Hello,

We build custom motorcycles and need a master cylinder for the left end of the handlebar. It works a hydraulic clutch by a hand lever and also carries three push buttons: horn, indicator and dip. We expect to take 400 a year, and a complete unit should cost us no more than 250 euros to make.

Our bars are 25.4 mm across and run straight for 90 mm inboard of the grip. The unit has to stay within that length. Owners fit it with hand tools while the grip is off. Once fitted, it must not turn on the bar under 20 N m. Grips are up to 34 mm across, and the lever must not touch them at full pull.

The clutch takes 1.25 mL per pull at 25 bar. That should need no more than 110 N at the middle of the lever's blade. A panic pull of 250 N there must not bend anything or start a leak. The fluid is DOT 4, and the reservoir should hold at least 20 mL. The hose comes along the bar from the middle of the motorcycle and ends in a 3/8-24 UNF banjo bolt that reaches up to 10 mm into the unit.

The left thumb must reach all three buttons without the hand leaving the grip, so keep them within 50 mm of it. Each switches 1 A at 12 V into our control module, which does any latching.

Looks sell these motorcycles. From the saddle we want mirror-bright metal, with no wiring and no screw heads except any that open the reservoir. The finish has to survive rain, washing and road salt. Please keep the unit under 600 g dry.

Regards

---

**What the lever and the line ask for**

The clutch needs 25 bar and 1.25 mL, with at most 110 N at mid blade. The panic pull of 250 N sets the strength of everything from the blade to the bore. The rest comes from the bar, the grip and the view from the saddle.

**Which way the cylinder lies, and how it holds the bar**

| Choice | Options | Decision |
|---|---|---|
| Cylinder | Along the bar, or square to it | Along. Square to the bar, the 62 mm bore would stand out in front of it. |
| Reservoir | In the body, or a separate pot | In the body. A pot adds a hose and joints in plain view. |
| Bar fixing | Split clamp, or unbroken ring | Ring. The grip is off anyway, and a clamp shows its joint and screws. |
| Buttons | In the body, or in their own housing | Own housing below the bar. Its wiring room is milled from below and hides the soldered wires. |
| Bore, with 11 mm of stroke | 12.7, 14 or 15.875 mm | 14 mm, see below. |

The tank is 79 mm long and the lid 82.2 mm, so the unit ends 80.6 mm inboard of the grip.

An unbroken ring can't be drawn shut. Two M10 screws with noses that taper at 30° a side come up from below through the switch housing and wedge the bar against the opposite wall. The ring's hole is 25.6 mm, which gives 0.2 mm of play for sliding on.

**Bore, stroke and hand force**

The finger force acts 108 mm from the pivot and the rod about 22 to 22.8 mm from it, so the ratio is at least 4.7:1. The piston moves 11 mm, of which 1.65 mm passes before the primary cup has shut the compensating port. That leaves 9.35 mm of delivery.

- **12.7 mm:** 127 mm² x 9.35 mm = 1.18 mL, too little. It would need 11.5 mm of stroke, and the extra swing brings the lever about 3 mm nearer the grip.
- **15.875 mm:** 198 mm² x 2.5 MPa = 495 N. With 32 N of spring, that is 527 / 4.74 = 111 N at the fingers before any friction.
- **14 mm:** 154 mm² x 9.35 mm = 1.44 mL. The force is (385 + 32) / 4.74 = 88 N before friction.

The full stroke swings the lever 28°. The outer part of the blade then lies parallel to the bar.

**Keeping the fluid in, and letting it back**

Two bought cups ride on the piston. At rest the 0.7 mm compensating port is open ahead of the primary cup, so warm fluid can expand into the tank. The 2.5 mm feed port opens into the piston's waist. On a fast return, fluid passes four 1.8 mm holes in the piston's head, lifts a thin shim and folds the cup's lip inwards.

The secondary cup stops 1.25 mm short of the feed port at full stroke. The outlet lies 4 mm above the bore's axis, so that air leaves when the line is bled. The return spring gives 14 N at rest and 32 N at full stroke, where it is 12 mm long against about 9 mm solid.

A folded diaphragm follows the fluid level, and its rim is also the lid's gasket. Two 3 mm spacers round the lid screws set the squeeze. The rim's black edge would show from the saddle, so the lid overhangs the tank by 1.6 mm and a 3 mm skirt covers it. The lid is vented, and the primary cup shuts the line's pressure off from the tank.

**A pivot without a screw head**

The pivot hole is blind and leaves 3 mm of metal above it. A 6 mm pin goes in from below and a circlip holds it. Since nothing can drive the pin out from above, it has an M4 thread to pull it by.

The rod screws into a barrel that turns in the lever's heel, and its ball nose rocks in the piston. The heel's arc therefore doesn't bend the rod. A dog-point screw in a neck of the rod limits the free-play setting to 0.5 mm shorter and 0.25 mm longer. The rod is turned by 5 mm flats that lie clear of the heel.

**Made from bar and plate**

At 400 a year, dies for castings or forgings would weigh on a 250 euro unit. The main pieces are therefore milled from stock, and the lever is a flat profile. Aluminium serves the mass limit, down to the buttons and the cover. The body is also hollowed from below, beside the switch housing, with 5 mm left round the bore. Bare polished aluminium would dull in road salt, so the visible aluminium pieces are chromed, with fits, threads and seal faces masked.

| Piece | Material | Process and what it asks |
|---|---|---|
| Body | Aluminium 6061-T6 | Milled, drilled, honed, polished, chromed; round inside corners, bore and grooves reached from one end |
| Lid, switch housing | Aluminium 6061-T6 | Milled from two to four sides, polished, chromed; corners wider than the cutter |
| Lever | Aluminium 6061-T6 | Profile milled from plate, polished, chromed; one thickness, one edge radius |
| Piston | Aluminium 6061-T6 | Turned, drilled, anodised |
| Spring seat | Aluminium 6061-T6 | Turned |
| Barrel | Brass C360 | Turned, tapped, polished, chromed |
| Buttons | Aluminium 6061-T6 | Turned, tapped, polished, chromed |
| Pushrod | Stainless 303 | Turned, polished, passivated |
| Bar screws | Stainless 303 | Turned, passivated |
| Pivot bush | Phosphor bronze | Turned, pressed into the lever |
| Cup shim, stop washer | Stainless 304 | Cut from sheet, tumbled |
| Cover | Aluminium 6061-T6 | Cut from sheet, anodised against salt |
| Diaphragm, dust seal | EPDM, which suits DOT 4 | Compression moulded; walls of about 1 mm or more |
| Spring | Stainless 304 wire | Coiled |
| Cover gasket | Closed-cell EPDM foam | Cut from sheet |

Cups, pivot pin, circlips, the other screws, spacers, switches, cable, grommet and tie are bought.

**Order of assembly**

1. Fit cups, shim, spring seat and spring to the piston. Push the stack into the bore, then add stop washer, circlip and dust seal.
2. Press the bush into the lever. Add barrel, rod and lock screw.
3. Slide the lever into the fork and the rod into the piston. Fit pin and circlip from below, then set the free play.
4. Fit switches, buttons and cable to the housing, solder, and close the cover. Screw the housing on and start the bar screws through it.
5. Fit diaphragm, spacers and lid. Test for port closure, delivery and leaks.

**Check against the brief**

| Target | Verdict |
|---|---|
| Within 90 mm of bar | Met: 80.6 mm |
| 25.4 mm bar | Met: 0.2 mm play |
| Holds 20 N m on the bar | To be tested; estimate 30 N m with the screws at 7 N m |
| Clear of a 34 mm grip | Met: about 11 mm at the heel and 12 mm at the blade, or 9 mm there with the rod at its shortest |
| 1.25 mL per pull | Met: 1.44 mL |
| 25 bar at 110 N | 88 N before friction; friction to be tested |
| 250 N panic pull | To be tested. It makes about 1,235 N on the rod, or 80 bar. The blade's thin section sees about 13,250 N mm / 189 mm³ = 70 MPa. The bore's hoop stress is about 2 x 8 = 16 MPa, perhaps three times that at the ports. The alloy yields at 276 MPa. The pivot pin, and the barrel where the rod's thread crosses it, still have to be worked out. |
| 20 mL reservoir | Met: 32 mL, less about 4 mL for the diaphragm's fold |
| Banjo bolt, 10 mm reach, hose along the bar | Thread met: tapped 13.5 mm deep in the inboard end. Hose to be tested: a banjo leaves square to its bolt, so it needs a bent neck to run along the bar. |
| Buttons within 50 mm | Met: the farthest edge is 44.5 mm along the bar, or about 48 mm from the grip in a straight line |
| 1 A at 12 V | Not shown: specified at 2 A, but no such switch has been chosen yet |
| No wiring or screw heads in view | Screw heads met: only the two lid screws show. Wiring to be tested on a motorcycle: the cable leaves the housing below the bar and may be seen there. If it is, its exit must move. |
| Mirror-bright from the saddle | Met on the polished and chromed pieces, and the lid's skirt hides the diaphragm's black rim. The pushrod is polished, as it may be seen between lever and body; the short thread that shows there is bright but no mirror. |
| Fitted with hand tools | Met: a hexagon key reaches both bar screws from below |
| DOT 4 | Met: cups, diaphragm and dust seal are EPDM |
| Rain, washing, salt | To be tested |
| Under 600 g | Not shown, to be weighed: 579 g, plus about 425 cm² x 0.004 cm x 8.9 g/cm³ = 15 g of plating, makes 594 g. That leaves 6 g for thicker plating and for the cable, of which only 13 mm is drawn. If the unit weighs too much, the body must be hollowed further. Brass buttons and a stainless cover would add 1.19 cm³ x 5.8 g/cm³ + 0.95 cm³ x 5.3 g/cm³ = 12 g, and a solid underside 6.4 cm³ x 2.7 g/cm³ = 17 g. Either would miss the limit. |
| 250 euros | Not costed: prices for the pieces, plating and assembly at 400 a year have to be added up before release. Stock-cut pieces, a flat lever and bought seals serve it. |

Weak spots, some accepted and some still open:

- The bar screws mark the bar. How far they dent it is open: we must ask the buyer for the tube's wall and material, and work it out.
- The lever stands about 65 mm off the grip at mid blade, a long reach for small hands.
- The rod's setting range is only 0.75 mm. Whether it covers the parts' scatter isn't shown: the tolerances from pivot to piston must be summed. A longer range could shut the compensating port at rest.
- The honed bore is bare aluminium, the barrel has no bush and the tank has no sight glass.
- The short M8 switches may be hard to buy, and they are soldered in a narrow pocket. This isn't settled: we need a source, or a housing redrawn round another switch.
- The pivot pin rests on its circlip's lugs, and can slide about 1.5 mm if the motorcycle is upside down.

design.py (build123d, millimetres) builds the pieces and their assembly, and ends with product, the parts list, where each made piece names the folder of its shop programs. Its other words: bodies: what moves as one, the first standing still; joins: how the copies of a body hold; joints: a tree, each at 0 in the pose drawn; after: joints that move first; holds_by: the pair that keeps a setting, or hand, or load; flexible: thin and springy; stops: copies that meet at the end of a range; loops: pins that close a linkage; followers: pushed along until they touch; springs: their two ends; cables: drawn only; order: each copy with the way it comes from, and how far; show: about six seconds of the product at work; stands: false if it is held, hung or bolted down; mounted: what a wall, door or bench holds; comes_out: pulls right out; along: threaded on before the wire is fixed; part_of: the larger machine; in_place: wound, tied or threaded where it sits; yearly: how many are made in a year; spec: the ratings, loads, sizes and flows of such a product.

FILE: design.py
"""Handlebar hydraulic master cylinder in chromed billet, with a three-button switch housing."""
from math import asin, atan2, cos, degrees, hypot, radians, sin, tan

from build123d import *


RUN, PRESS, CHAMFER, BREAK = 0.04, 0.03, 0.5, 0.3  # play and interference come off the shaft
M4_CLEAR, M4_TAP, M4_DRILL, HEAD_SEAT_D = 4.5, 9, (3.3, 10.5), 8.2  # a drill is its diameter and depth
M3_CLEAR, M3_TAP, M3_DRILL = 3.4, 7.5, (2.5, 9)
KEY_PILOT, CHIP_ROOM = 0.1, 0.5  # hexagon sockets

# Body; its origin is on the underside, at the lever end, below the cylinder's axis
TANK_L, TANK_W, TANK_H = 79, 35, 48
EDGE_R, BLEND_R = 2.5, 4
BAR_D, BAR_Y, BAR_Z = 25.4, -36, 24  # 1 inch handlebar
BAR_HOLE, RING_R, RING_L = BAR_D + 0.2, 19.5, 30
PIVOT_X, PIVOT_Y, EAR_R, EAR_TOP = -13.5, 22.5, 7.5, 35
AXIS_Z, SLOT_W = 16, 13.2
LUG_END, LUG_R = 22, 8
STOP_Y, STOP_L, STOP_R = PIVOT_Y + 0.5, 6.5, 12.5  # a ledge in the lug's front stops the lever's tail
WELL_L, WELL_W, WELL_R, WELL_FLOOR = 57, 29, 8.5, 28
BELLY_DEPTH, BELLY_R, JACKET = 7.5, 3.5, 5  # hollowed from below, clear of lug and switch housing; a jacket of metal stays round the bore
BELLY = [(27, 0), (52, 0), (52, -WELL_W / 2), (TANK_L - 3, -WELL_W / 2), (TANK_L - 3, WELL_W / 2), (27, WELL_W / 2)]

# Cylinder
MOUTH_D = 21
MOUTH_DEPTH = 8.3  # leaves play behind the stop washer, so that the circlip enters its groove
BORE, BORE_END, PILOT_D, PILOT_L, STROKE = 14, 62, 13.5, 1, 11  # honed for 14 mm master cylinder cups
CLIP_X, CLIP_T, GROOVE_D, GROOVE_W = 5.5, 1, 22, 1.1  # DIN 472 circlip for a 21 bore; the dust seal has a like groove
DRAIN_D = 2  # the room behind the piston breathes and drains downward, from the circlip's groove
PORTS = [(29.5, 2.5), (38.8, 0.7)]  # x and diameter of the feed and the compensating port
OUTLET_D, OUTLET_PITCH, OUTLET_TAP, OUTLET_DRILL = 9.525, 25.4 / 24, 13.5, (8.5, 15.2)  # 3/8-24 UNF banjo bolt
OUTLET_Z, OUTLET_PORT, OUTLET_LEAD_D = AXIS_Z + 4, 5, 9  # high in the bore, so that air leaves
SPOT_D, SPOT_DEPTH = 18, 0.3  # seat of the banjo washer

# Two taper screws come from below and wedge the bar against the ring; the plain wall above each thread backs its nose
LOCK_XS, LOCK_Y, LOCK_D, LOCK_PITCH, LOCK_DRILL = (7.5, RING_L - 7.5), -21.25, 10, 1, (9, 23)
LOCK_NOSE_D, LOCK_TIP_D, LOCK_TAPER = LOCK_DRILL[0] - 0.1, 2, 30
LOCK_L, LOCK_THREAD, LOCK_TAP, LOCK_KEY, LOCK_SOCKET, LOCK_CHAMFER = 22, 10, 14, 5, 6, 0.7
RELIEF_D, RELIEF_W, LOCK_TRAVEL = 8.6, 2, 1.5
LOCK_TIP_Z = BAR_Z + ((LOCK_Y - BAR_Y - LOCK_TIP_D / 2) * cos(radians(LOCK_TAPER)) - BAR_D / 2) / sin(radians(LOCK_TAPER))

# Lid and diaphragm, about their middle
LID_T, LID_PROUD, LID_EDGE_R, LID_SCREW_X, HEAD_SINK = 3.5, 1.6, 1, 34.25, 0.8
OVAL_L, OVAL_W, OVAL_H, OVAL_R, OVAL_SLOPE = 57, 23, 2.5, 3, 40
VENT_X, VENT_D = 18.5, 1.5
HOLLOW_L, HOLLOW_W, HOLLOW_DEPTH = 50, 16, 3.5
RIM_T, RIM_SQUEEZE, RIM_ROOM = 3, 0.7, 0.6  # the squeezed rim bulges into the room inside the lid's skirt
SPACER_D, SPACER_HOLE = 7, 4.3  # the lid's screws clamp through two spacers, which set the rim's squeeze
SKIN, FOLD_W, FOLD_DEPTH, FOLD_GAP = 1, 4.4, 6, 0.5

# Lever, about its pivot; the outline's corners are x, y and radius
LEVER_T, LEVER_EDGE_R, BLADE_ANGLE, BARREL_X = 12.7, 2, 20, -20.5
BARREL_Y = 0.8  # off the bore's axis at rest, so that the rod runs in line with it under load
HEEL = (BARREL_X - PIVOT_X, BARREL_Y - PIVOT_Y)
LEVER_OUTLINE = [
    (6.5, STOP_Y - PIVOT_Y, 7.5), (22, STOP_Y - PIVOT_Y, 2.5), (22, 6.5, 2.5),  # tail
    (-29.5, 17.5, 80), (-55.5, 14, 25), (-133.5, 44, 25), (-145.5, 62.5, 5.5), (-156.5, 55.5, 5.5),  # finger side and tip
    (-145.5, 44.5, 20), (-91.5, 16.5, 450), (-51, 3, 20), (-27, 3, 27),  # grip side
    (-6, -42, 7.5), (5, -11.5, 10),  # heel
]
WINDOW_D, WINDOW_W, WINDOW_OFF, WINDOW_ANGLE = 18, 7, 11, -14  # the rod swings in this window of the heel
BARREL_D, BARREL_L, BARREL_HEAD_D, BARREL_HEAD_T = 10, 13, 11.5, 1.2
ROD_D, ROD_PITCH, ROD_THREAD_L, ROD_TAIL = 6, 1, 18.25, 3.75
FLATS_AT, FLATS_L, FLATS_KEY = 14.5, 4, 5  # a spanner, clear of the heel, turns the rod to set the free play
GRUB_D, GRUB_L, DOG_D, DOG_L = 3, 4, 2, 0.75  # ISO 4028 lock screw
NECK_D, ROD_SHORTER, ROD_LONGER = 4.6, 0.5, 0.25  # the lock screw's dog bears on this neck, whose ends limit the setting
NECK = (ROD_TAIL - DOG_D / 2 - ROD_LONGER, ROD_TAIL + DOG_D / 2 + ROD_SHORTER)
BUSH_D, BUSH_HOLE, BUSH_L, KNURL_L = 9, 6.1, LEVER_T + 0.2, 6  # its hole closes a little as it is pressed in
PIN_D, PIN_L, PIN_HOLE, PIN_REAM, PIN_DRILL = 6, 28, 6.03, 31, (5.8, 32)  # ISO 8733 pin, greased, a slip fit in both ears
PULL_D, PULL_TAP, PULL_DRILL = 4, 6, (3.3, 10)  # a screw in the pin's thread draws it out of its blind hole
PIN_SEAT_D, PIN_SEAT_DEPTH = 8, 2.4
PIN_CLIP_Z, PIN_CLIP_T, PIN_GROOVE_D, PIN_GROOVE_W = 1.2, 0.8, 8.4, 0.9  # DIN 472 circlip for an 8 bore
ARM = hypot(*HEEL)
SWING = degrees(asin(-HEEL[0] / ARM) + asin((STROKE + HEEL[0]) / ARM))

# Piston, from the rod's end, with its seals and spring
WASHER_D, WASHER_HOLE, WASHER_T = MOUTH_D - 0.3, 10, 1.5
PISTON_X = CLIP_X + CLIP_T + WASHER_T
PISTON_D, PISTON_L = BORE - 0.05, BORE_END - PISTON_X - STROKE  # its nose ends the stroke
REAR_CUP_X, WAIST_X, HEAD_X, SHIM_X, SEAT_X, STEM_D, NOSE_D = 4, 10.5, 23, 25.5, 30, 8, 6
PISTON_STEPS = [  # where each step ends, and its diameter; a land at each end of the waist guides it
    (REAR_CUP_X, 12.5), (8.5, STEM_D), (WAIST_X, PISTON_D), (HEAD_X, STEM_D), (SHIM_X, PISTON_D), (SEAT_X, STEM_D), (PISTON_L, NOSE_D),
]
LEAD_IN, LEAD_IN_L = 0.4, 1.1  # for the secondary cup
REFILLS, REFILL_R, REFILL_D = 4, 5.25, 1.8  # holes through the head top up the chamber on the return; a jobber drill reaches them past the nose
SHIM_D, SHIM_T, SLIP = 13.6, 0.3, 0.1  # the shim keeps the primary cup out of them
SEAT_D, SEAT_T, SEAT_L, SEAT_TAPER_L, SEAT_TIP_D = 11.5, 1, 4, 2, 8
SOCKET_D, SOCKET_DEPTH, BOWL_DEPTH = 7, 3, 5.5  # the rod's nose rocks in an open bowl of its own radius
BALL_X = PISTON_X + BOWL_DEPTH - ROD_D / 2
ROD_L = hypot(BALL_X - BARREL_X, BARREL_Y) + ROD_TAIL + ROD_D / 2
ROD_TILT = degrees(atan2(-BARREL_Y, BALL_X - BARREL_X))
CUP_L, CUP_BASE, CUP_HEEL_D, CUP_STRETCH, LIP_D, LIP_T = 4, 1.8, 13.6, 0.5, 14.7, 0.9
SPRING_D, SPRING_WIRE, SPRING_COILS, SPRING_FREE = 12, 1.1, 6, 31.5
SPRING_X = PISTON_X + SEAT_X + SEAT_T
SPRING_L, SPIGOT_D = BORE_END - SPRING_X, SPRING_D - 2 * SPRING_WIRE - SLIP
WIPER_X, WIPER_HOLE = 2.5, 7.4
WIPER_L, WIPER_WEB, WIPER_RIM, WIPER_SQUEEZE, SLEEVE_L, SLEEVE_LIP = 2, 1, 2, 0.3, 5, 0.7

# Switch housing, in the body's frame
BOX_L, BOX_DEPTH, BOX_TOP, BOX_REAR, BOX_KNEE, BOX_FRONT, BOX_LAND = 49.5, 12.5, 8.5, -47.5, -16.5, -2, 1
BOX_EDGE_R, BOX_TOP_R, KNEE_R, BOX_GAP = 1, 2, 6, 0.3
CRADLE_Y = BAR_Y - RING_R + BAR_Z - BOX_GAP
BUTTON_Z, BUTTON_PITCH, BUTTON_HOLE = -6, 15.25, 9.6
BUTTONS = [(BOX_L / 2 + k * BUTTON_PITCH, BOX_REAR - proud) for k, proud in ((-1, 4.5), (0, 2.5), (1, 4.5))]  # x and y of their faces
CAP_D, CAP_L, CAP_R, DISH_D, DISH_DEPTH = 9, 7, 0.8, 6.5, 0.2
SWITCH_D, SWITCH_PITCH, SWITCH_L, FLANGE_T, TAG_L, TAG_PITCH = 8, 0.75, 7, 1, 3, 4  # M8 x 0.75 switch
SWITCH_TAP, SWITCH_DRILL = 14.5, (7.3, 16)  # from the rear face
PLUNGER_D, PLUNGER_FLAT, STUD_D, STUD_L, BUTTON_TRAVEL, CAP_TAP, CAP_DRILL = 4, 1.6, 3, 3.5, 1.5, 4.3, (2.5, 5.2)
SEAT_DEPTH = CAP_L + BUTTON_TRAVEL + FLANGE_T  # from a cap's face to its switch's seat
BOX_STEP, KEY_HOLE = -22, LOCK_D + 0.5
POCKET_X, POCKET_END, POCKET_REAR, POCKET_FRONT, POCKET_R, POCKET_DEPTH = 5, 46, -36.5, -29, 3.5, 11  # wiring room, open from below
BAY_X, BAY_FRONT = 36, -21  # it widens where the cable comes in
POCKET = [(POCKET_X, POCKET_REAR), (POCKET_END, POCKET_REAR), (POCKET_END, BAY_FRONT), (BAY_X, BAY_FRONT), (BAY_X, POCKET_FRONT), (POCKET_X, POCKET_FRONT)]
COVER = [(2.5, -44.5), (48.5, -44.5), (48.5, -18.5), (28.25, -18.5), (28.25, -26.75), (2.5, -26.75)]
COVER_R, COVER_T, GASKET_T, GASKET_SQUEEZE, COVER_HEAD_T = 2, 1, 1, 0.3, 1.65
COVER_SCREWS = [*((BOX_L / 2 + k * BUTTON_PITCH / 2, -40.5) for k in (-1, 1)), (32, -24.5)]
COVER_Z = -BOX_DEPTH - GASKET_T + GASKET_SQUEEZE - COVER_T
CABLE_Y, CABLE_D, CABLE_X, CABLE_L, LEAD_D, GROMMET_D, TIE_L = -25.5, 5, 42, 13, 1.2, 8, 3.5
BOX_SCREWS, BOX_SEAT_Z = [(BOX_L / 2 + k * 12.5, -12) for k in (-1, 1)], -3

LOW = (Align.CENTER, Align.CENTER, Align.MIN)
HIGH = (Align.CENTER, Align.CENTER, Align.MAX)
ALONG_X, ALONG_Y, FLIP = Rot(0, 90, 0), Rot(-90, 0, 0), Rot(180, 0, 0)


def nearest(shapes, *points):
    return [shapes.sort_by_distance(p)[0] for p in points]


def turned(points):
    """A solid of revolution about Z, from (radius, z) points."""
    with BuildPart() as part:
        with BuildSketch(Plane.XZ):
            Polygon(*points, align=None)
        revolve(axis=Axis.Z)
    return part.part


def stepped(steps):
    """(radius, z) points of a stepped shaft, from each step's end and diameter."""
    starts = [0] + [end for end, _ in steps]
    return [(0, 0), *(p for start, (end, d) in zip(starts, steps) for p in ((d / 2, start), (d / 2, end))), (0, starts[-1])]


def bore(place, d, depth, point=0):
    """Cuts a round hole along the z of a place, with a drill's point of that angle."""
    tip = d / 2 / tan(radians(point / 2)) if point else 0
    add(place * turned([(0, 0), (d / 2, 0), (d / 2, depth), (0, depth + tip)]), mode=Mode.SUBTRACT)


def tapped(place, d, depth, drill, point=140):
    bore(place, d, depth)
    bore(place, *drill, point)


def countersink(place, d):
    add(place * Cone(d / 2 + CHAMFER, d / 2, CHAMFER, align=LOW, mode=Mode.PRIVATE), mode=Mode.SUBTRACT)


def hex_socket(key, depth):
    with BuildSketch() as socket:
        RegularPolygon(key / 2, 6, major_radius=False)
    extrude(socket.sketch, depth, mode=Mode.SUBTRACT)
    bore(Pos(), key + KEY_PILOT, depth + CHIP_ROOM, 140)


def rounded(corners, radius):
    with BuildSketch() as plan:
        Polygon(*corners, align=None)
        fillet(plan.vertices(), radius)
    return plan.sketch


def lug_plan():
    with BuildSketch() as plan:
        with Locations((PIVOT_X, PIVOT_Y)):
            Circle(EAR_R)
            Rectangle(LUG_END - PIVOT_X, 2 * EAR_R, align=(Align.MIN, Align.CENTER))
        fillet(nearest(plan.vertices(), (LUG_END, PIVOT_Y + EAR_R)), LUG_R)
    return plan.sketch


def body_form():
    """Tank, bar ring and fork lug, blended into one; upper and lower half meet at the bar's axis."""
    side, rear, top = TANK_W / 2, BAR_Y - RING_R, BAR_Z + RING_R
    corners = [(TANK_L, side), (TANK_L, -side)]
    with BuildPart() as lug:
        extrude(Pos(Z=BAR_Z) * lug_plan(), EAR_TOP - BAR_Z)
        fillet(lug.edges().group_by(Axis.Z)[-1], EDGE_R)
    with BuildPart() as upper:
        with BuildSketch(Plane.YZ):
            with BuildLine():
                Polyline((rear, BAR_Z), (0, BAR_Z), (0, top), (BAR_Y, top))
                CenterArc((BAR_Y, BAR_Z), RING_R, 90, 90)
            make_face()
        extrude(amount=RING_L)
        fillet(nearest(upper.edges(), (RING_L, -side, top)), EDGE_R)
        with BuildSketch(Plane.XY.offset(BAR_Z)) as tank:
            Rectangle(TANK_L, TANK_W, align=(Align.MIN, Align.CENTER))
            fillet(nearest(tank.vertices(), *corners, (0, side)), EDGE_R)
        extrude(amount=TANK_H - BAR_Z)
        fillet(nearest(upper.edges(), (RING_L / 2, -side, top)), BLEND_R)
        fillet(nearest(upper.edges(), (0, BAR_Y, top)), EDGE_R)
        add(lug.part)
        fillet(nearest(upper.edges(), (LUG_END / 2, side, EAR_TOP)), BLEND_R)
    with BuildPart() as lower:
        with BuildSketch() as plan:
            Rectangle(TANK_L, TANK_W, align=(Align.MIN, Align.CENTER))
            Rectangle(RING_L, -rear, align=(Align.MIN, Align.MAX))
            add(lug_plan())
            fillet(nearest(plan.vertices(), *corners), EDGE_R)
            fillet(nearest(plan.vertices(), (0, PIVOT_Y - EAR_R), (LUG_END, side), (RING_L, -side)), BLEND_R)
        extrude(amount=BAR_Z)
        with BuildSketch(Plane.YZ):
            with Locations((rear, 0)):
                Rectangle(BAR_Z, BAR_Z, align=Align.MIN)
            with Locations((rear + BAR_Z, BAR_Z)):
                Circle(BAR_Z, mode=Mode.SUBTRACT)
        extrude(amount=RING_L, mode=Mode.SUBTRACT)
        fillet(nearest(lower.edges(), (0, 0, 0)), EDGE_R)
    return upper.part + lower.part


def belly_form():
    """The room milled out below the tank."""
    with BuildPart() as belly:
        extrude(rounded(BELLY, BELLY_R), BELLY_DEPTH)
        with Locations((0, 0, AXIS_Z)):
            Cylinder(BORE / 2 + JACKET, 2 * TANK_L, rotation=(0, 90, 0), mode=Mode.SUBTRACT)
    return belly.part


def make_body():
    form, belly = body_form(), belly_form()
    with BuildPart() as body:
        add(form)
        add(belly, mode=Mode.SUBTRACT)
        with Locations((0, PIVOT_Y, AXIS_Z)):  # fork
            Box(4 * EAR_R, 4 * EAR_R, SLOT_W, align=(Align.MAX, Align.CENTER, Align.CENTER), mode=Mode.SUBTRACT)
        with BuildSketch(Plane.XY.offset(AXIS_Z)):  # ledge
            SlotCenterPoint((STOP_L / 2, STOP_Y + STOP_R), (STOP_L, STOP_Y + STOP_R), 2 * STOP_R)
        extrude(amount=SLOT_W / 2, both=True, mode=Mode.SUBTRACT)
        pivot = Pos(PIVOT_X, PIVOT_Y)
        bore(pivot, PIN_SEAT_D, PIN_SEAT_DEPTH)
        bore(pivot * Pos(Z=PIN_CLIP_Z), PIN_GROOVE_D, PIN_GROOVE_W)
        bore(pivot, PIN_HOLE, PIN_REAM)
        bore(pivot, *PIN_DRILL)
        with BuildSketch(Plane.XY.offset(TANK_H)):  # reservoir
            with Locations((TANK_L / 2, 0)):
                RectangleRounded(WELL_L, WELL_W, WELL_R)
        extrude(amount=WELL_FLOOR - TANK_H, mode=Mode.SUBTRACT)
        for k in (-1, 1):
            tapped(Pos(TANK_L / 2 + k * LID_SCREW_X, 0, TANK_H) * FLIP, 4, M4_TAP, M4_DRILL)
        cylinder = Pos(0, 0, AXIS_Z) * ALONG_X
        bore(cylinder, MOUTH_D, MOUTH_DEPTH)
        countersink(cylinder, MOUTH_D)
        for x in (WIPER_X, CLIP_X):
            bore(cylinder * Pos(Z=x), GROOVE_D, GROOVE_W)
        countersink(cylinder * Pos(Z=MOUTH_DEPTH), BORE)
        bore(cylinder, BORE, BORE_END - PILOT_L)
        bore(cylinder, PILOT_D, BORE_END)
        bore(Pos(CLIP_X, 0), DRAIN_D, AXIS_Z)
        for x, d in PORTS:
            bore(Pos(x, 0, AXIS_Z), d, WELL_FLOOR - AXIS_Z)
        outlet = Pos(TANK_L, 0, OUTLET_Z) * Rot(0, -90, 0)
        bore(outlet, SPOT_D, SPOT_DEPTH)
        countersink(outlet * Pos(Z=SPOT_DEPTH), OUTLET_LEAD_D)
        tapped(outlet, OUTLET_D, OUTLET_TAP, OUTLET_DRILL, 0)
        bore(outlet, OUTLET_PORT, TANK_L - BORE_END)
        bar = Pos(0, BAR_Y, BAR_Z) * ALONG_X
        bore(bar, BAR_HOLE, RING_L)
        countersink(bar, BAR_HOLE)
        countersink(bar * Pos(Z=RING_L) * FLIP, BAR_HOLE)
        for x in LOCK_XS:
            tapped(Pos(x, LOCK_Y), LOCK_D, LOCK_TAP, LOCK_DRILL, 118)
        for x, y in BOX_SCREWS:
            tapped(Pos(x, y), 4, M4_TAP, M4_DRILL)
    return body.part


def lid_plan(proud=LID_PROUD):
    with BuildSketch() as plan:
        RectangleRounded(TANK_L + 2 * proud, TANK_W + 2 * proud, EDGE_R + proud)
    return plan.sketch


def lid_form():
    with BuildPart() as lid:
        extrude(lid_plan(), LID_T)
        fillet(lid.edges().group_by(Axis.Z)[-1], LID_EDGE_R)
        with BuildSketch(Plane.XY.offset(LID_T)):
            SlotOverall(OVAL_L, OVAL_W)
        extrude(amount=OVAL_H, taper=90 - OVAL_SLOPE)
        fillet(lid.edges().group_by(Axis.Z)[-1], OVAL_R)
        fillet(nearest(lid.edges(), (0, OVAL_W / 2, LID_T)), BLEND_R)
    return lid.part


def make_lid():
    form = lid_form()
    with BuildPart() as lid:
        add(form)
        extrude(Pos(Z=-RIM_T) * (lid_plan() - lid_plan(RIM_ROOM)), RIM_T)  # a skirt hides the diaphragm's rim
        with BuildSketch():
            SlotOverall(HOLLOW_L, HOLLOW_W)
        extrude(amount=HOLLOW_DEPTH, mode=Mode.SUBTRACT)
        bore(Pos(VENT_X, 0), VENT_D, LID_T + OVAL_H)
        for k in (-1, 1):
            bore(Pos(k * LID_SCREW_X, 0), M4_CLEAR, LID_T)
            bore(Pos(k * LID_SCREW_X, 0, LID_T - HEAD_SINK), HEAD_SEAT_D, OVAL_H)
    return lid.part


def make_diaphragm():
    """Drawn free: the lid squeezes its rim. The fold lets the middle sink with the fluid."""
    thick = RIM_T + RIM_SQUEEZE

    def inset(by):
        return RectangleRounded(WELL_L - 2 * (FOLD_GAP + by), WELL_W - 2 * (FOLD_GAP + by), WELL_R - FOLD_GAP - by, mode=Mode.PRIVATE)

    with BuildPart() as diaphragm:
        with BuildSketch():
            add(lid_plan(0))
            with GridLocations(2 * LID_SCREW_X, 0, 2, 1):
                Circle(SPACER_D / 2, mode=Mode.SUBTRACT)
        extrude(amount=thick)
        with BuildSketch():
            add(inset(0) - inset(FOLD_W))
        extrude(amount=-FOLD_DEPTH)
        fillet(diaphragm.edges().group_by(Axis.Z)[0], FOLD_W / 2 - 0.2)
        with BuildSketch(Plane.XY.offset(thick)):
            add(inset(SKIN))
        extrude(amount=SKIN - thick, mode=Mode.SUBTRACT)
        with BuildSketch(Plane.XY.offset(SKIN)):
            add(inset(SKIN) - inset(FOLD_W - SKIN))
        extrude(amount=-FOLD_DEPTH, mode=Mode.SUBTRACT)
        fillet(diaphragm.edges().filter_by_position(Axis.Z, SKIN - FOLD_DEPTH - 0.01, SKIN - FOLD_DEPTH + 0.01), FOLD_W / 2 - SKIN - 0.2)
    return diaphragm.part


def on_lever(x, y):
    """The lever is built with its blade along x."""
    return Vector(x, y).rotate(Axis.Z, BLADE_ANGLE)

WINDOW_AT = on_lever(HEEL[0] + WINDOW_OFF * cos(radians(WINDOW_ANGLE)), HEEL[1] + WINDOW_OFF * sin(radians(WINDOW_ANGLE)))


def lever_outline():
    with BuildSketch() as outline:
        with BuildLine():
            FilletPolyline([on_lever(x, y) for x, y, _ in LEVER_OUTLINE], radius=[r for *_, r in LEVER_OUTLINE], close=True)
        make_face()
    return outline.sketch


def make_lever():
    outline = lever_outline()
    with BuildPart() as lever:
        extrude(outline, LEVER_T / 2, both=True)
        fillet(lever.edges().filter_by(Plane.XY), LEVER_EDGE_R)
        Hole(BUSH_D / 2)
        with Locations(on_lever(*HEEL)):
            Hole(BARREL_D / 2)
        with Locations(WINDOW_AT):
            Cylinder(WINDOW_D / 2, WINDOW_W, mode=Mode.SUBTRACT)
    return lever.part


def make_bush():
    """A band of straight knurl round its middle bites into the lever."""
    with BuildPart() as bush:
        Cylinder((BUSH_D + PRESS) / 2, BUSH_L, align=LOW)
        chamfer(bush.edges().filter_by(GeomType.CIRCLE), BREAK)
        Hole(BUSH_HOLE / 2)
    return bush.part

def make_barrel():
    """Its journal is bare brass, greased, and turns in the heel. Its origin is on the rod's axis."""
    under_head = LEVER_T / 2
    with BuildPart() as barrel:
        with Locations((0, 0, under_head)):
            Cylinder((BARREL_D - RUN) / 2, BARREL_L, align=HIGH)
            Cylinder(BARREL_HEAD_D / 2, BARREL_HEAD_T, align=LOW)
        chamfer(barrel.edges().group_by(Axis.Z)[0] + barrel.edges().group_by(Axis.Z)[-1], BREAK)
        Cylinder(ROD_D / 2, 2 * BARREL_D, rotation=(0, 90, 0), mode=Mode.SUBTRACT)
        bore(FLIP, GRUB_D, BARREL_L)
    return barrel.part


def make_pushrod():
    """Threaded from its tail; the rest is a plain shank for the dust seal."""
    nose = ROD_L - ROD_D / 2
    with BuildPart() as rod:
        add(turned(stepped([(NECK[0], ROD_D), (NECK[1], NECK_D), (nose, ROD_D)])))
        chamfer(rod.edges().group_by(Axis.Z)[0], CHAMFER)
        with Locations((0, 0, nose)):
            Sphere(ROD_D / 2)
        with Locations((0, 0, FLATS_AT)), PolarLocations(FLATS_KEY / 2, 2):
            Box(ROD_D, ROD_D, FLATS_L, align=(Align.MIN, Align.CENTER, Align.MIN), mode=Mode.SUBTRACT)
    return rod.part


def make_piston():
    _, (rear, _), *rest = stepped(PISTON_STEPS)
    with BuildPart() as piston:
        add(turned([(0, 0), (rear - LEAD_IN, 0), (rear, LEAD_IN_L), *rest]))
        bore(Pos(), SOCKET_D, SOCKET_DEPTH, 118)
        with Locations((0, 0, BOWL_DEPTH - ROD_D / 2)):
            Sphere(ROD_D / 2, mode=Mode.SUBTRACT)
        with Locations((0, 0, HEAD_X)), PolarLocations(REFILL_R, REFILLS):
            Cylinder(REFILL_D / 2, SHIM_X - HEAD_X, align=LOW, mode=Mode.SUBTRACT)
    return piston.part


def make_spring_seat():
    """The spring holds it on the piston's shoulder, where it keeps cup and shim in place; its taper leads into the coil."""
    with BuildPart() as seat:
        add(turned(stepped([(SEAT_T, SEAT_D), (SEAT_L - SEAT_TAPER_L, SPIGOT_D)])))
        with Locations((0, 0, SEAT_L)):
            Cone(SPIGOT_D / 2, SEAT_TIP_D / 2, SEAT_TAPER_L, align=HIGH)
        Hole((NOSE_D + SLIP) / 2)
    return seat.part


def tube(outer, inner, length):
    with BuildPart() as part:
        Cylinder(outer / 2, length, align=LOW)
        Hole(inner / 2)
    return part.part


def make_spring():
    # Coiled from hard-drawn wire, 14 N at rest and 32 N at full stroke; drawn as a tube
    return tube(SPRING_D, SPRING_D - 2 * SPRING_WIRE, SPRING_L)


def make_stop_washer():
    return tube(WASHER_D, WASHER_HOLE, WASHER_T)


def make_cup_shim():
    return tube(SHIM_D, STEM_D + SLIP, SHIM_T)


def make_dust_seal():
    """Its web's edge sits in a groove of the mouth. A sleeve carries the lip further in than the rod's thread ever comes."""
    hole, throat, lip = WIPER_HOLE / 2, ROD_D / 2 + 0.2, ROD_D / 2 - WIPER_SQUEEZE
    with BuildPart() as seal:
        Cylinder(MOUTH_D / 2 + WIPER_SQUEEZE, WIPER_L, align=HIGH)
        bore(FLIP, MOUTH_D - 2 * WIPER_RIM, WIPER_L)
        Cylinder(GROOVE_D / 2, WIPER_WEB, align=HIGH)
        Hole(hole)
        add(turned([(hole, 0), (throat, WIPER_WEB - SLEEVE_L), (lip, SLEEVE_LIP - SLEEVE_L), (lip, -SLEEVE_L),
                    (throat + WIPER_WEB, -SLEEVE_L), (hole + WIPER_WEB, 0)]))
    return seal.part


def make_bar_screw():
    shoulder = LOCK_L - (LOCK_NOSE_D - LOCK_TIP_D) / 2 / tan(radians(LOCK_TAPER))
    with BuildPart() as screw:
        add(turned(stepped([(LOCK_THREAD, LOCK_D), (LOCK_THREAD + RELIEF_W, RELIEF_D), (shoulder, LOCK_NOSE_D)])))
        chamfer(nearest(screw.edges(), (0, LOCK_D, 0)), LOCK_CHAMFER)
        with Locations((0, 0, shoulder)):
            Cone(LOCK_NOSE_D / 2, LOCK_TIP_D / 2, LOCK_L - shoulder, align=LOW)
        hex_socket(LOCK_KEY, LOCK_SOCKET)
    return screw.part


def housing_form():
    """It cradles the ring from below, and rises beside it."""
    with BuildPart() as cradle:
        with BuildSketch(Plane.YZ):
            with Locations((CRADLE_Y, BAR_Z)):
                Circle(BAR_Z)
                Rectangle(BAR_Z, 2 * BAR_Z, align=(Align.MIN, Align.CENTER))
        extrude(amount=RING_L + BOX_GAP)
        fillet(cradle.edges().group_by(Axis.X)[-1], EDGE_R)
    with BuildPart() as box:
        with BuildSketch(Plane.YZ) as side:
            Polygon((BOX_REAR, -BOX_DEPTH), (BOX_KNEE, -BOX_DEPTH), (BOX_FRONT, -BOX_LAND), (BOX_FRONT, 0), (BOX_STEP, 0),
                    (BOX_STEP, BOX_TOP), (BOX_REAR, BOX_TOP), align=None)
            fillet(nearest(side.vertices(), (BOX_KNEE, -BOX_DEPTH)), KNEE_R)
        extrude(amount=BOX_L)
        fillet(box.edges().filter_by(Axis.Z).group_by(Axis.Y)[0], EDGE_R)
        fillet(nearest(box.edges(), (BOX_L / 2, BOX_REAR, BOX_TOP)), BOX_TOP_R)
        fillet(nearest(box.edges(), (BOX_L / 2, BOX_REAR, -BOX_DEPTH)), BOX_EDGE_R)
        add(cradle.part, mode=Mode.SUBTRACT)
    return box.part


def make_switch_housing():
    form = housing_form()
    with BuildPart() as box:
        add(form)
        extrude(Pos(Z=-BOX_DEPTH) * rounded(POCKET, POCKET_R), POCKET_DEPTH, mode=Mode.SUBTRACT)
        bore(Pos(BOX_L, CABLE_Y, BUTTON_Z) * Rot(0, -90, 0), GROMMET_D, BOX_L - CABLE_X)
        for x, y in COVER_SCREWS:
            tapped(Pos(x, y, -BOX_DEPTH), 3, M3_TAP, M3_DRILL)
        for x, y in BUTTONS:
            guide = Pos(x, BOX_REAR, BUTTON_Z) * ALONG_Y
            bore(guide, BUTTON_HOLE, y + SEAT_DEPTH - BOX_REAR)
            countersink(guide, BUTTON_HOLE)
            tapped(guide, SWITCH_D, SWITCH_TAP, SWITCH_DRILL)
        for x in LOCK_XS:  # the bar screws go in and come out through these, clear of the wiring
            bore(Pos(x, LOCK_Y) * FLIP, KEY_HOLE, BOX_DEPTH)
        for x, y in BOX_SCREWS:
            bore(Pos(x, y) * FLIP, M4_CLEAR, BOX_DEPTH)
            bore(Pos(x, y, BOX_SEAT_Z) * FLIP, HEAD_SEAT_D, BOX_DEPTH)
    return box.part


def make_cover():
    with BuildPart() as cover:
        extrude(rounded(COVER, COVER_R), COVER_T)
        with Locations(COVER_SCREWS):
            Hole(M3_CLEAR / 2)
    return cover.part


def make_gasket():
    """Closed-cell EPDM, drawn free."""
    with BuildPart() as gasket:
        extrude(rounded(COVER, COVER_R) - rounded(POCKET, POCKET_R), GASKET_T)
        with Locations(COVER_SCREWS):
            Hole(M3_CLEAR / 2)
    return gasket.part


def make_button():
    """Its origin is on its face."""
    with BuildPart() as cap:
        Cylinder(CAP_D / 2, CAP_L, align=LOW)
        fillet(cap.edges().group_by(Axis.Z)[0], CAP_R)
        bore(Pos(), DISH_D, DISH_DEPTH)
        tapped(Pos(Z=CAP_L) * FLIP, STUD_D, CAP_TAP, CAP_DRILL)
    return cap.part


# Bought parts


def plunger_plan(play=0):
    """A flat keeps the plunger from turning, so that its cap can be tightened and undone."""
    with BuildSketch() as plan:
        Circle(PLUNGER_D / 2 + play)
        split(bisect_by=Plane.YZ.offset(PLUNGER_FLAT + play), keep=Keep.BOTTOM)
    return plan.sketch


def make_switch():
    """Its origin is on the seat of its flange."""
    with BuildPart() as switch:
        Cylinder(CAP_D / 2, FLANGE_T, align=HIGH)
        Cylinder(SWITCH_D / 2, SWITCH_L, align=LOW)
        with Locations((0, 0, -FLANGE_T)):  # slot for a forked driver
            Box(CAP_D, 1.2, FLANGE_T, mode=Mode.SUBTRACT)
        extrude(Pos(Z=-FLANGE_T) * plunger_plan(SLIP / 2), SWITCH_L - 1, mode=Mode.SUBTRACT)
        with Locations((-TAG_PITCH / 2, 0, SWITCH_L), (TAG_PITCH / 2, 0, SWITCH_L)):
            Box(0.5, 2, TAG_L, align=LOW)
    return switch.part


def make_plunger():
    with BuildPart() as plunger:
        Cylinder(STUD_D / 2, STUD_L, align=LOW)
        extrude(Pos(Z=STUD_L) * plunger_plan(), BUTTON_TRAVEL + SWITCH_L / 2)
    return plunger.part


def make_cup():
    """A lip seal, drawn free, with its hollow toward the outlet. Its heel clears the bore, so that fluid from behind can fold the lip."""
    seat, inner, heel, lip = STEM_D / 2, (STEM_D - CUP_STRETCH) / 2, CUP_HEEL_D / 2, LIP_D / 2
    return turned([(seat, 0), (heel, 0), (heel, CUP_BASE), (lip, CUP_L - 0.3), (lip - 0.2, CUP_L), (lip - LIP_T, CUP_L),
                   (heel - LIP_T, CUP_BASE), (seat + LIP_T, CUP_BASE), (inner + LIP_T, CUP_L), (inner, CUP_L), (seat, CUP_BASE)])


def make_pin():
    with BuildPart() as pin:
        Cylinder(PIN_D / 2, PIN_L, align=LOW)
        chamfer(pin.edges().filter_by(GeomType.CIRCLE), PIN_D / 10)
        tapped(Pos(), PULL_D, PULL_TAP, PULL_DRILL, 118)
    return pin.part


def circlip(groove_d, thick, back, lug):
    """DIN 472, as fitted; back and lug are its radial widths."""
    with BuildPart() as clip:
        with BuildSketch():
            Circle(groove_d / 2)
            with Locations((0.2 * back, 0)):
                Circle(groove_d / 2 - 0.8 * back, mode=Mode.SUBTRACT)
            reach = groove_d / 2 - 0.6 * lug
            angle = degrees(asin(0.85 * lug / reach))
            with PolarLocations(reach, 2, -angle, 4 * angle):
                Circle(lug / 2)
                Circle(lug / 5, mode=Mode.SUBTRACT)
            Rectangle(groove_d, lug, align=(Align.MIN, Align.CENTER), mode=Mode.SUBTRACT)
        extrude(amount=thick)
    return clip.part


def make_grommet():
    with BuildPart() as grommet:
        Cylinder(GROMMET_D / 2 + 1.5, 1.5, align=LOW)
        Cylinder(GROMMET_D / 2 + 0.2, BOX_L - POCKET_END, align=HIGH)
        Hole(CABLE_D / 2 - 0.2)
    return grommet.part


def make_tie():
    """Drawn tight round the cable's jacket; its head lies against the housing's wall, and takes a pull."""
    with BuildPart() as tie:
        Cylinder(CABLE_D / 2 + 0.8, 2.5)
        Box(TIE_L, CABLE_D / 2 + TIE_L, TIE_L, align=(Align.CENTER, Align.MAX, Align.CENTER))
        Hole(CABLE_D / 2)
    return tie.part


def make_lock_screw():
    with BuildPart() as screw:
        add(turned(stepped([(GRUB_L - DOG_L, GRUB_D), (GRUB_L, DOG_D)])))
        hex_socket(GRUB_D / 2, 1.2)
    return screw.part


def button_screw(d, length):
    """ISO 7380."""
    top, rim = (0.39 * d, 0.55 * d), (0.95 * d, 0.085 * d)
    with BuildPart() as screw:
        Cylinder(d / 2, length, align=HIGH)
        chamfer(screw.edges().group_by(Axis.Z)[0], 0.11 * d)
        with BuildSketch(Plane.XZ):
            with BuildLine():
                Polyline(top, (0, top[1]), (0, 0), (rim[0], 0), rim)
                RadiusArc(rim, top, -1.1 * d)
            make_face()
        revolve(axis=Axis.Z)
        with BuildSketch(Plane.XY.offset(top[1])):
            RegularPolygon((d + 1) / 4, 6, major_radius=False)
        extrude(amount=-0.375 * d, mode=Mode.SUBTRACT)
    return screw.part


RISE = COVER_HEAD_T - COVER_Z
UP = Pos(Z=RISE)
CYLINDER = UP * Pos(Z=AXIS_Z) * ALONG_X
BARREL = UP * Pos(BARREL_X, BARREL_Y, AXIS_Z) * Rot(Z=ROD_TILT)
LID = UP * Pos(TANK_L / 2, 0, TANK_H + RIM_T)
CABLE = UP * Pos(0, CABLE_Y, BUTTON_Z) * ALONG_X
BUTTON_PLACES = [UP * Pos(x, y, BUTTON_Z) * ALONG_Y for x, y in BUTTONS]

if __name__ == "__main__":
    bar_screw, button, switch, plunger = make_bar_screw(), make_button(), make_switch(), make_plunger()
    lid_screw, housing_screw, cover_screw, cup = button_screw(4, 12), button_screw(4, 10), button_screw(3, 8), make_cup()
    assembly = Compound(children=[
        UP * make_body(),  # Body-1
        LID * make_lid(),  # Lid-1
        LID * Pos(Z=-RIM_T - RIM_SQUEEZE / 2) * make_diaphragm(),  # Diaphragm-1
        *[LID * Pos(k * LID_SCREW_X, 0, -RIM_T) * tube(SPACER_D, SPACER_HOLE, RIM_T) for k in (-1, 1)],  # Lid spacer
        *[LID * Pos(k * LID_SCREW_X, 0, LID_T - HEAD_SINK) * lid_screw for k in (-1, 1)],  # Lid screw
        UP * Pos(PIVOT_X, PIVOT_Y, AXIS_Z) * Rot(Z=-BLADE_ANGLE) * make_lever(),  # Lever-1
        UP * Pos(PIVOT_X, PIVOT_Y, AXIS_Z - BUSH_L / 2) * make_bush(),  # Pivot bush-1
        UP * Pos(PIVOT_X, PIVOT_Y, PIN_CLIP_Z + PIN_CLIP_T) * make_pin(),  # Pivot pin-1
        UP * Pos(PIVOT_X, PIVOT_Y, PIN_CLIP_Z) * circlip(PIN_GROOVE_D, PIN_CLIP_T, 1.1, 2.4),  # Pivot circlip-1
        BARREL * make_barrel(),  # Barrel-1
        BARREL * ALONG_X * Pos(Z=-ROD_TAIL) * Rot(Z=-45) * make_pushrod(),  # Pushrod-1
        BARREL * Pos(Z=-NECK_D / 2 - GRUB_L) * make_lock_screw(),  # Rod lock screw-1
        CYLINDER * Pos(Z=PISTON_X) * make_piston(),  # Piston-1
        CYLINDER * Pos(Z=PISTON_X + SHIM_X) * make_cup_shim(),  # Cup shim-1
        *[CYLINDER * Pos(Z=PISTON_X + x) * cup for x in (SHIM_X + SHIM_T, REAR_CUP_X)],  # Piston cup
        CYLINDER * Pos(Z=PISTON_X + SEAT_X) * make_spring_seat(),  # Spring seat-1
        CYLINDER * Pos(Z=SPRING_X) * make_spring(),  # Spring-1
        CYLINDER * Pos(Z=CLIP_X + CLIP_T) * make_stop_washer(),  # Stop washer-1
        CYLINDER * Pos(Z=CLIP_X) * circlip(GROOVE_D, CLIP_T, 2.4, 4.2),  # Circlip-1
        CYLINDER * Pos(Z=WIPER_X) * FLIP * make_dust_seal(),  # Dust seal-1
        *[UP * Pos(x, LOCK_Y, LOCK_TIP_Z - LOCK_L) * bar_screw for x in LOCK_XS],  # Bar screw
        UP * make_switch_housing(),  # Switch housing-1
        *[UP * Pos(x, y, BOX_SEAT_Z) * FLIP * housing_screw for x, y in BOX_SCREWS],  # Housing screw
        *[place * button for place in BUTTON_PLACES],  # Button
        *[place * Pos(Z=SEAT_DEPTH) * switch for place in BUTTON_PLACES],  # Switch
        *[place * Pos(Z=CAP_L - STUD_L) * plunger for place in BUTTON_PLACES],  # Switch plunger
        CABLE * Pos(Z=BOX_L) * make_grommet(),  # Grommet-1
        CABLE * Pos(Z=CABLE_X) * tube(CABLE_D, 3 * LEAD_D + SLIP, CABLE_L),  # Cable-1
        CABLE * Pos(Z=POCKET_END - TIE_L / 2) * make_tie(),  # Cable tie-1
        UP * Pos(Z=COVER_Z + COVER_T - GASKET_SQUEEZE / 2) * make_gasket(),  # Cover gasket-1
        UP * Pos(Z=COVER_Z) * make_cover(),  # Cover-1
        *[UP * Pos(x, y, COVER_Z) * FLIP * cover_screw for x, y in COVER_SCREWS],  # Cover screw
    ])

Z = RISE + AXIS_Z
BARREL_AT, ROD_AXIS = list(BARREL.position), list(BARREL.x_axis.direction)
ALLOY, STAINLESS, EPDM = "aluminium 6061-T6", "stainless steel 303", "rubber EPDM"
SWITCH = "sealed momentary push switch, M8 x 0.75 body, keyed M3 plunger, solder tags, 12 V 2 A"
THREE = (1, 2, 3)


def made(folder, material, finish, *threads):
    return {"folder": folder, "material": material, "finish": finish, "threads": list(threads)}


def thread(d, pitch, start, end, male=False):
    return {"male": male, "d": d, "pitch": pitch, "from": start, "to": end}

def lead(n):
    """One of the cable's six cores, from its switch's tag along the wiring room and out in the jacket."""
    # The cores are soldered and sleeved once the switches are screwed home; they are drawn cut short
    # They signal the motorcycle's relays or control module, through a 2 A fuse; these carry the loads and latch the lamps
    (x, y), side, turn = BUTTONS[n // 2], n % 2 * 2 - 1, radians(60 * n)
    x, z = x + side * TAG_PITCH / 2, RISE + BUTTON_Z
    out = (CABLE_Y + LEAD_D * cos(turn), z + LEAD_D * sin(turn))
    lane = POCKET_FRONT - LEAD_D * (1 + n // 2), z + 3 * side  # above and below the other switches' tags
    along = [["body", [at, *lane], [1, 0, 0]] for at in (x + 3, BAY_X) if x < BAY_X]
    return {"d": LEAD_D, "finish": "black rubber", "through": [
        ["body", [x, y + SEAT_DEPTH + SWITCH_L + TAG_L - 0.5, z], [0, 0, side] if along else [0, 1, 0]], *along,
        ["body", [CABLE_X, *out], [1, 0, 0]], ["body", [CABLE_X + CABLE_L, *out], [1, 0, 0]]]}


product = {
    "name": "Handlebar master cylinder with three switches",
    "yearly": 400,
    "part_of": "motorcycle", "stands": False, "mounted": ["Body-1"],
    "pieces": {
        "Body": made("body", ALLOY, "chrome", *(thread(LOCK_D, LOCK_PITCH, [x, LOCK_Y, 0], [x, LOCK_Y, LOCK_TAP]) for x in LOCK_XS)),
        "Lid": made("lid", ALLOY, "chrome"),
        "Diaphragm": made("diaphragm", EPDM, "black rubber"),
        "Lever": made("lever", ALLOY, "chrome"),
        "Pivot bush": made("pivot_bush", "phosphor bronze", "bronze"),
        "Barrel": made("barrel", "brass C360", "chrome", thread(ROD_D, ROD_PITCH, [-BARREL_D / 2, 0, 0], [BARREL_D / 2, 0, 0])),
        "Pushrod": made("pushrod", STAINLESS, "polished stainless steel", thread(ROD_D, ROD_PITCH, [0, 0, 0], [0, 0, ROD_THREAD_L], True)),
        "Piston": made("piston", ALLOY, "anodised aluminium"),
        "Cup shim": made("cup_shim", "stainless steel 304", "stainless steel"),
        "Spring seat": made("spring_seat", ALLOY, "aluminium"),
        "Spring": made("spring", "stainless steel 304", "stainless steel"),
        "Stop washer": made("stop_washer", "stainless steel 304", "stainless steel"),
        "Dust seal": made("dust_seal", EPDM, "dark grey rubber"),
        "Bar screw": made("bar_screw", STAINLESS, "stainless steel", thread(LOCK_D, LOCK_PITCH, [0, 0, 0], [0, 0, LOCK_THREAD], True)),
        "Switch housing": made("switch_housing", ALLOY, "chrome"),
        "Button": made("button", ALLOY, "chrome"),
        "Cover": made("cover", ALLOY, "anodised aluminium"),
        "Cover gasket": made("cover_gasket", "foam", "black foam"),
        "Piston cup": {"bought": "master cylinder cup for a 14 mm bore and an 8 mm stem, EPDM 70 Shore A for brake fluid", "finish": "black rubber", "material": EPDM},

        "Pivot pin": {"bought": "dowel pin ISO 8733 6x28, with an M4 pull thread", "finish": "stainless steel", "material": STAINLESS,
                      "threads": [thread(PULL_D, 0.7, [0, 0, 0], [0, 0, PULL_TAP])]},
        "Pivot circlip": {"bought": "internal circlip DIN 472 8x0.8", "finish": "stainless steel", "material": "stainless spring steel 301", "flexible": True},
        "Cover screw": {"bought": "ISO7380 M3x8", "finish": "stainless steel", "material": "stainless steel 304"},
        "Lid screw": {"bought": "ISO7380 M4x12", "finish": "polished stainless steel", "material": "stainless steel 304"},
        "Lid spacer": {"bought": "round spacer for M4, 7 x 4.3 x 3", "finish": "aluminium", "material": ALLOY},
        "Housing screw": {"bought": "ISO7380 M4x10", "finish": "stainless steel", "material": "stainless steel 304"},
        "Rod lock screw": {"bought": "dog point set screw ISO 4028 M3x4, with a nylon patch", "finish": "stainless steel", "material": "stainless steel 304",
                           "threads": [thread(GRUB_D, 0.5, [0, 0, 0], [0, 0, GRUB_L - DOG_L], True)]},
        "Circlip": {"bought": "internal circlip DIN 472 21x1", "finish": "stainless steel", "material": "stainless spring steel 301", "flexible": True},
        "Switch": {"bought": SWITCH, "finish": "black plastic", "material": "PA6-GF30", "grams": 1.5,
                   "threads": [thread(SWITCH_D, SWITCH_PITCH, [0, 0, 0], [0, 0, SWITCH_L], True)]},
        "Switch plunger": {"bought": SWITCH, "finish": "stainless steel", "material": "stainless steel 303", "grams": 0.7,
                           "threads": [thread(STUD_D, 0.5, [0, 0, STUD_L], [0, 0, 0], True)]},
        "Grommet": {"bought": "flanged push-in grommet for an 8 mm hole and a 5 mm cable", "finish": "black rubber", "material": EPDM},
        "Cable": {"bought": "jacketed cable, 6 x 0.25 mm2, 5 mm across", "finish": "black plastic", "material": "PVC"},
        "Cable tie": {"bought": "cable tie, 2.5 mm", "finish": "black plastic", "material": "PA6", "flexible": True},
    },
    "bodies": {
        "body": ["Body-1"],
        "lever": ["Lever-1", "Pivot bush-1"],
        "barrel": ["Barrel-1"], "rod": ["Pushrod-1"], "rod lock": ["Rod lock screw-1"],
        **{f"bar screw {n}": [f"Bar screw-{n}"] for n in (1, 2)},
        "piston": ["Piston-1", "Piston cup-1", "Piston cup-2", "Cup shim-1", "Spring seat-1"],
        **{f"button {n}": [f"Button-{n}", f"Switch plunger-{n}"] for n in THREE},
    },
    "joins": [
        ["Pivot bush-1", "Lever-1", "press"], *([ring, "Body-1", "snap"] for ring in ("Circlip-1", "Pivot circlip-1", "Dust seal-1")),
        ["Piston cup-2", "Piston-1", "snap"],  # stretched over the rear collar into its groove
        ["Grommet-1", "Switch housing-1", "press"], ["Cable-1", "Grommet-1", "press"], ["Cable tie-1", "Cable-1", "tie"],
        *([f"Housing screw-{n}", "Body-1", "glue"] for n in (1, 2)), *([f"Cover screw-{n}", "Switch housing-1", "glue"] for n in THREE),
        *([f"Switch-{n}", "Switch housing-1", "glue"] for n in THREE), *([f"Button-{n}", f"Switch plunger-{n}", "glue"] for n in THREE),
    ],
    "joints": [
        {"name": "lever", "type": "hinge", "on": "body", "moves": "lever", "at": [PIVOT_X, PIVOT_Y, Z], "axis": [0, 0, 1], "range": [0, SWING]},
        {"name": "barrel", "type": "hinge", "on": "lever", "moves": "barrel", "at": BARREL_AT, "axis": [0, 0, 1], "range": [-SWING, 0]},
        # The lock screw is eased half a turn to set the rod, and could come right out
        {"name": "rod lock", "type": "screw", "on": "barrel", "moves": "rod lock", "at": BARREL_AT, "axis": [0, 0, 1], "pitch": 0.5, "range": [-180, 0]},
        {"name": "free play", "type": "screw", "on": "barrel", "moves": "rod", "at": BARREL_AT, "axis": ROD_AXIS, "pitch": ROD_PITCH,
         "range": [-360 * ROD_SHORTER / ROD_PITCH, 360 * ROD_LONGER / ROD_PITCH], "after": {"rod lock": -180}, "holds_by": ["Rod lock screw-1", "Pushrod-1"]},
        {"name": "piston", "type": "slide", "on": "body", "moves": "piston", "at": [PISTON_X, 0, Z], "axis": [1, 0, 0], "range": [0, STROKE]},
        # The fitter takes the bar screws out, gives them thread locker and tightens them to 7 N m; they meet the motorcycle's bar at 0
        *({"name": f"bar screw {n}", "type": "screw", "on": "body", "moves": f"bar screw {n}", "at": [x, LOCK_Y, RISE], "axis": [0, 0, 1],
           "pitch": LOCK_PITCH, "range": [-360 * LOCK_THREAD / LOCK_PITCH, 360 * LOCK_TRAVEL / LOCK_PITCH], "comes_out": True} for n, x in enumerate(LOCK_XS, 1)),
        *({"name": f"button {n}", "type": "slide", "on": "body", "moves": f"button {n}", "at": list(place.position), "axis": [0, 1, 0],
           "range": [0, BUTTON_TRAVEL]} for n, place in zip(THREE, BUTTON_PLACES)),
    ],
    "loops": [{"type": "slot", "between": ["piston", "rod"], "at": [BALL_X, 0, Z], "axis": [0, 0, 1], "along": [1, 0, 0]}],
    "followers": [{"joint": "piston", "between": ["Piston-1", "Pushrod-1"], "toward": -1}],
    "stops": [
        {"joint": "lever", "at": 0, "between": ["Lever-1", "Body-1"]},
        {"joint": "piston", "at": 0, "between": ["Piston-1", "Stop washer-1"]},
        {"joint": "piston", "at": STROKE, "between": ["Piston-1", "Body-1"]},
        {"joint": "rod lock", "at": 0, "between": ["Rod lock screw-1", "Pushrod-1"]},
        *({"joint": "free play", "at": 360 * end / ROD_PITCH, "between": ["Pushrod-1", "Rod lock screw-1"]} for end in (-ROD_SHORTER, ROD_LONGER)),
        *({"joint": f"button {n}", "at": BUTTON_TRAVEL, "between": [f"Button-{n}", f"Switch-{n}"]} for n in THREE),
    ],
    "springs": [{"copy": "Spring-1", "from": ["piston", [SPRING_X, 0, Z]], "to": ["body", [BORE_END, 0, Z]]}],
    "cables": [lead(n) for n in range(6)],
    "order": [
        {"put": ["Body-1"]},
        {"group": "piston", "steps": [
            {"put": ["Piston-1"]},
            {"put": ["Piston cup-2"], "from": [-1, 0, 0], "travel": 12},
            *({"put": [name], "from": [1, 0, 0], "travel": 25} for name in ("Cup shim-1", "Piston cup-1", "Spring seat-1", "Spring-1"))]},
        {"put": ["@piston"], "from": [-1, 0, 0], "travel": 80},
        *({"put": [name], "from": [-1, 0, 0], "travel": 35} for name in ("Stop washer-1", "Circlip-1", "Dust seal-1")),
        {"group": "lever", "steps": [
            {"put": ["Lever-1"]},
            {"put": ["Pivot bush-1", "Barrel-1"], "from": [0, 0, 1], "travel": 20},
            {"put": ["Pushrod-1"], "from": ROD_AXIS, "travel": 30},
            {"put": ["Rod lock screw-1"], "from": [0, 0, -1], "travel": 10}]},
        {"put": ["@lever"], "from": [-1, 0, 0], "travel": 45},
        *({"put": [name], "from": [0, 0, -1], "travel": 35} for name in ("Pivot pin-1", "Pivot circlip-1")),
        {"group": "switches", "steps": [
            {"put": ["Switch housing-1"]},
            *({"put": [f"Switch-{n}", f"Switch plunger-{n}"], "from": [0, -1, 0], "travel": 25} for n in THREE),
            {"put": [f"Button-{n}" for n in THREE], "from": [0, -1, 0], "travel": 12},
            *({"put": [name], "from": [1, 0, 0], "travel": 15} for name in ("Grommet-1", "Cable-1")),
            {"put": ["Cable tie-1"], "in_place": "tied"},
            *({"put": [name], "from": [0, 0, -1], "travel": 10} for name in ("Cover gasket-1", "Cover-1")),
            {"put": [f"Cover screw-{n}" for n in THREE], "from": [0, 0, -1], "travel": 15}]},
        {"put": ["@switches"], "from": [0, 0, -1], "travel": 25},
        {"put": ["Housing screw-1", "Housing screw-2", "Bar screw-1", "Bar screw-2"], "from": [0, 0, -1], "travel": 40},
        {"put": ["Diaphragm-1"], "from": [0, 0, 1], "travel": 15},
        {"put": ["Lid spacer-1", "Lid spacer-2"], "from": [0, 0, 1], "travel": 15},
        {"put": ["Lid-1"], "from": [0, 0, 1], "travel": 15},
        {"put": ["Lid screw-1", "Lid screw-2"], "from": [0, 0, 1], "travel": 20},
    ],
    "show": [
        {"move": {"lever": SWING - 1}, "seconds": 1.2}, {"move": {"lever": 0}, "seconds": 0.8},
        *({"move": {f"button {n}": to}, "seconds": 0.35} for n in THREE for to in (BUTTON_TRAVEL, 0)),
        {"move": {"lever": SWING - 1}, "seconds": 1.2}, {"move": {"lever": 0}, "seconds": 0.8},
    ],
    "spec": {
        "volts": 12,
        "mates": [["Body-1", "3/8-24"]],
        "work": [{"drive": "lever", "by": "hand", "out": "piston", "travel": STROKE, "newtons": 385}],  # 25 bar on the bore
        "loads": [{"joint": "lever", "newtons": 250}, {"in": "Body-1", "bar": 100}],
        # The line's pressure falls to the tank's when the lever is released, and is held once the cup has passed the port
        "flows": [{"of": "brake fluid", "bar": 100, "in": [TANK_L - 3, 0, RISE + OUTLET_Z], "out": [PORTS[1][0], 0, RISE + WELL_FLOOR + 2],
                   "open": {"lever": 0}, "shut": {"lever": SWING / 2}, "bore": 0.5}],
    },
}
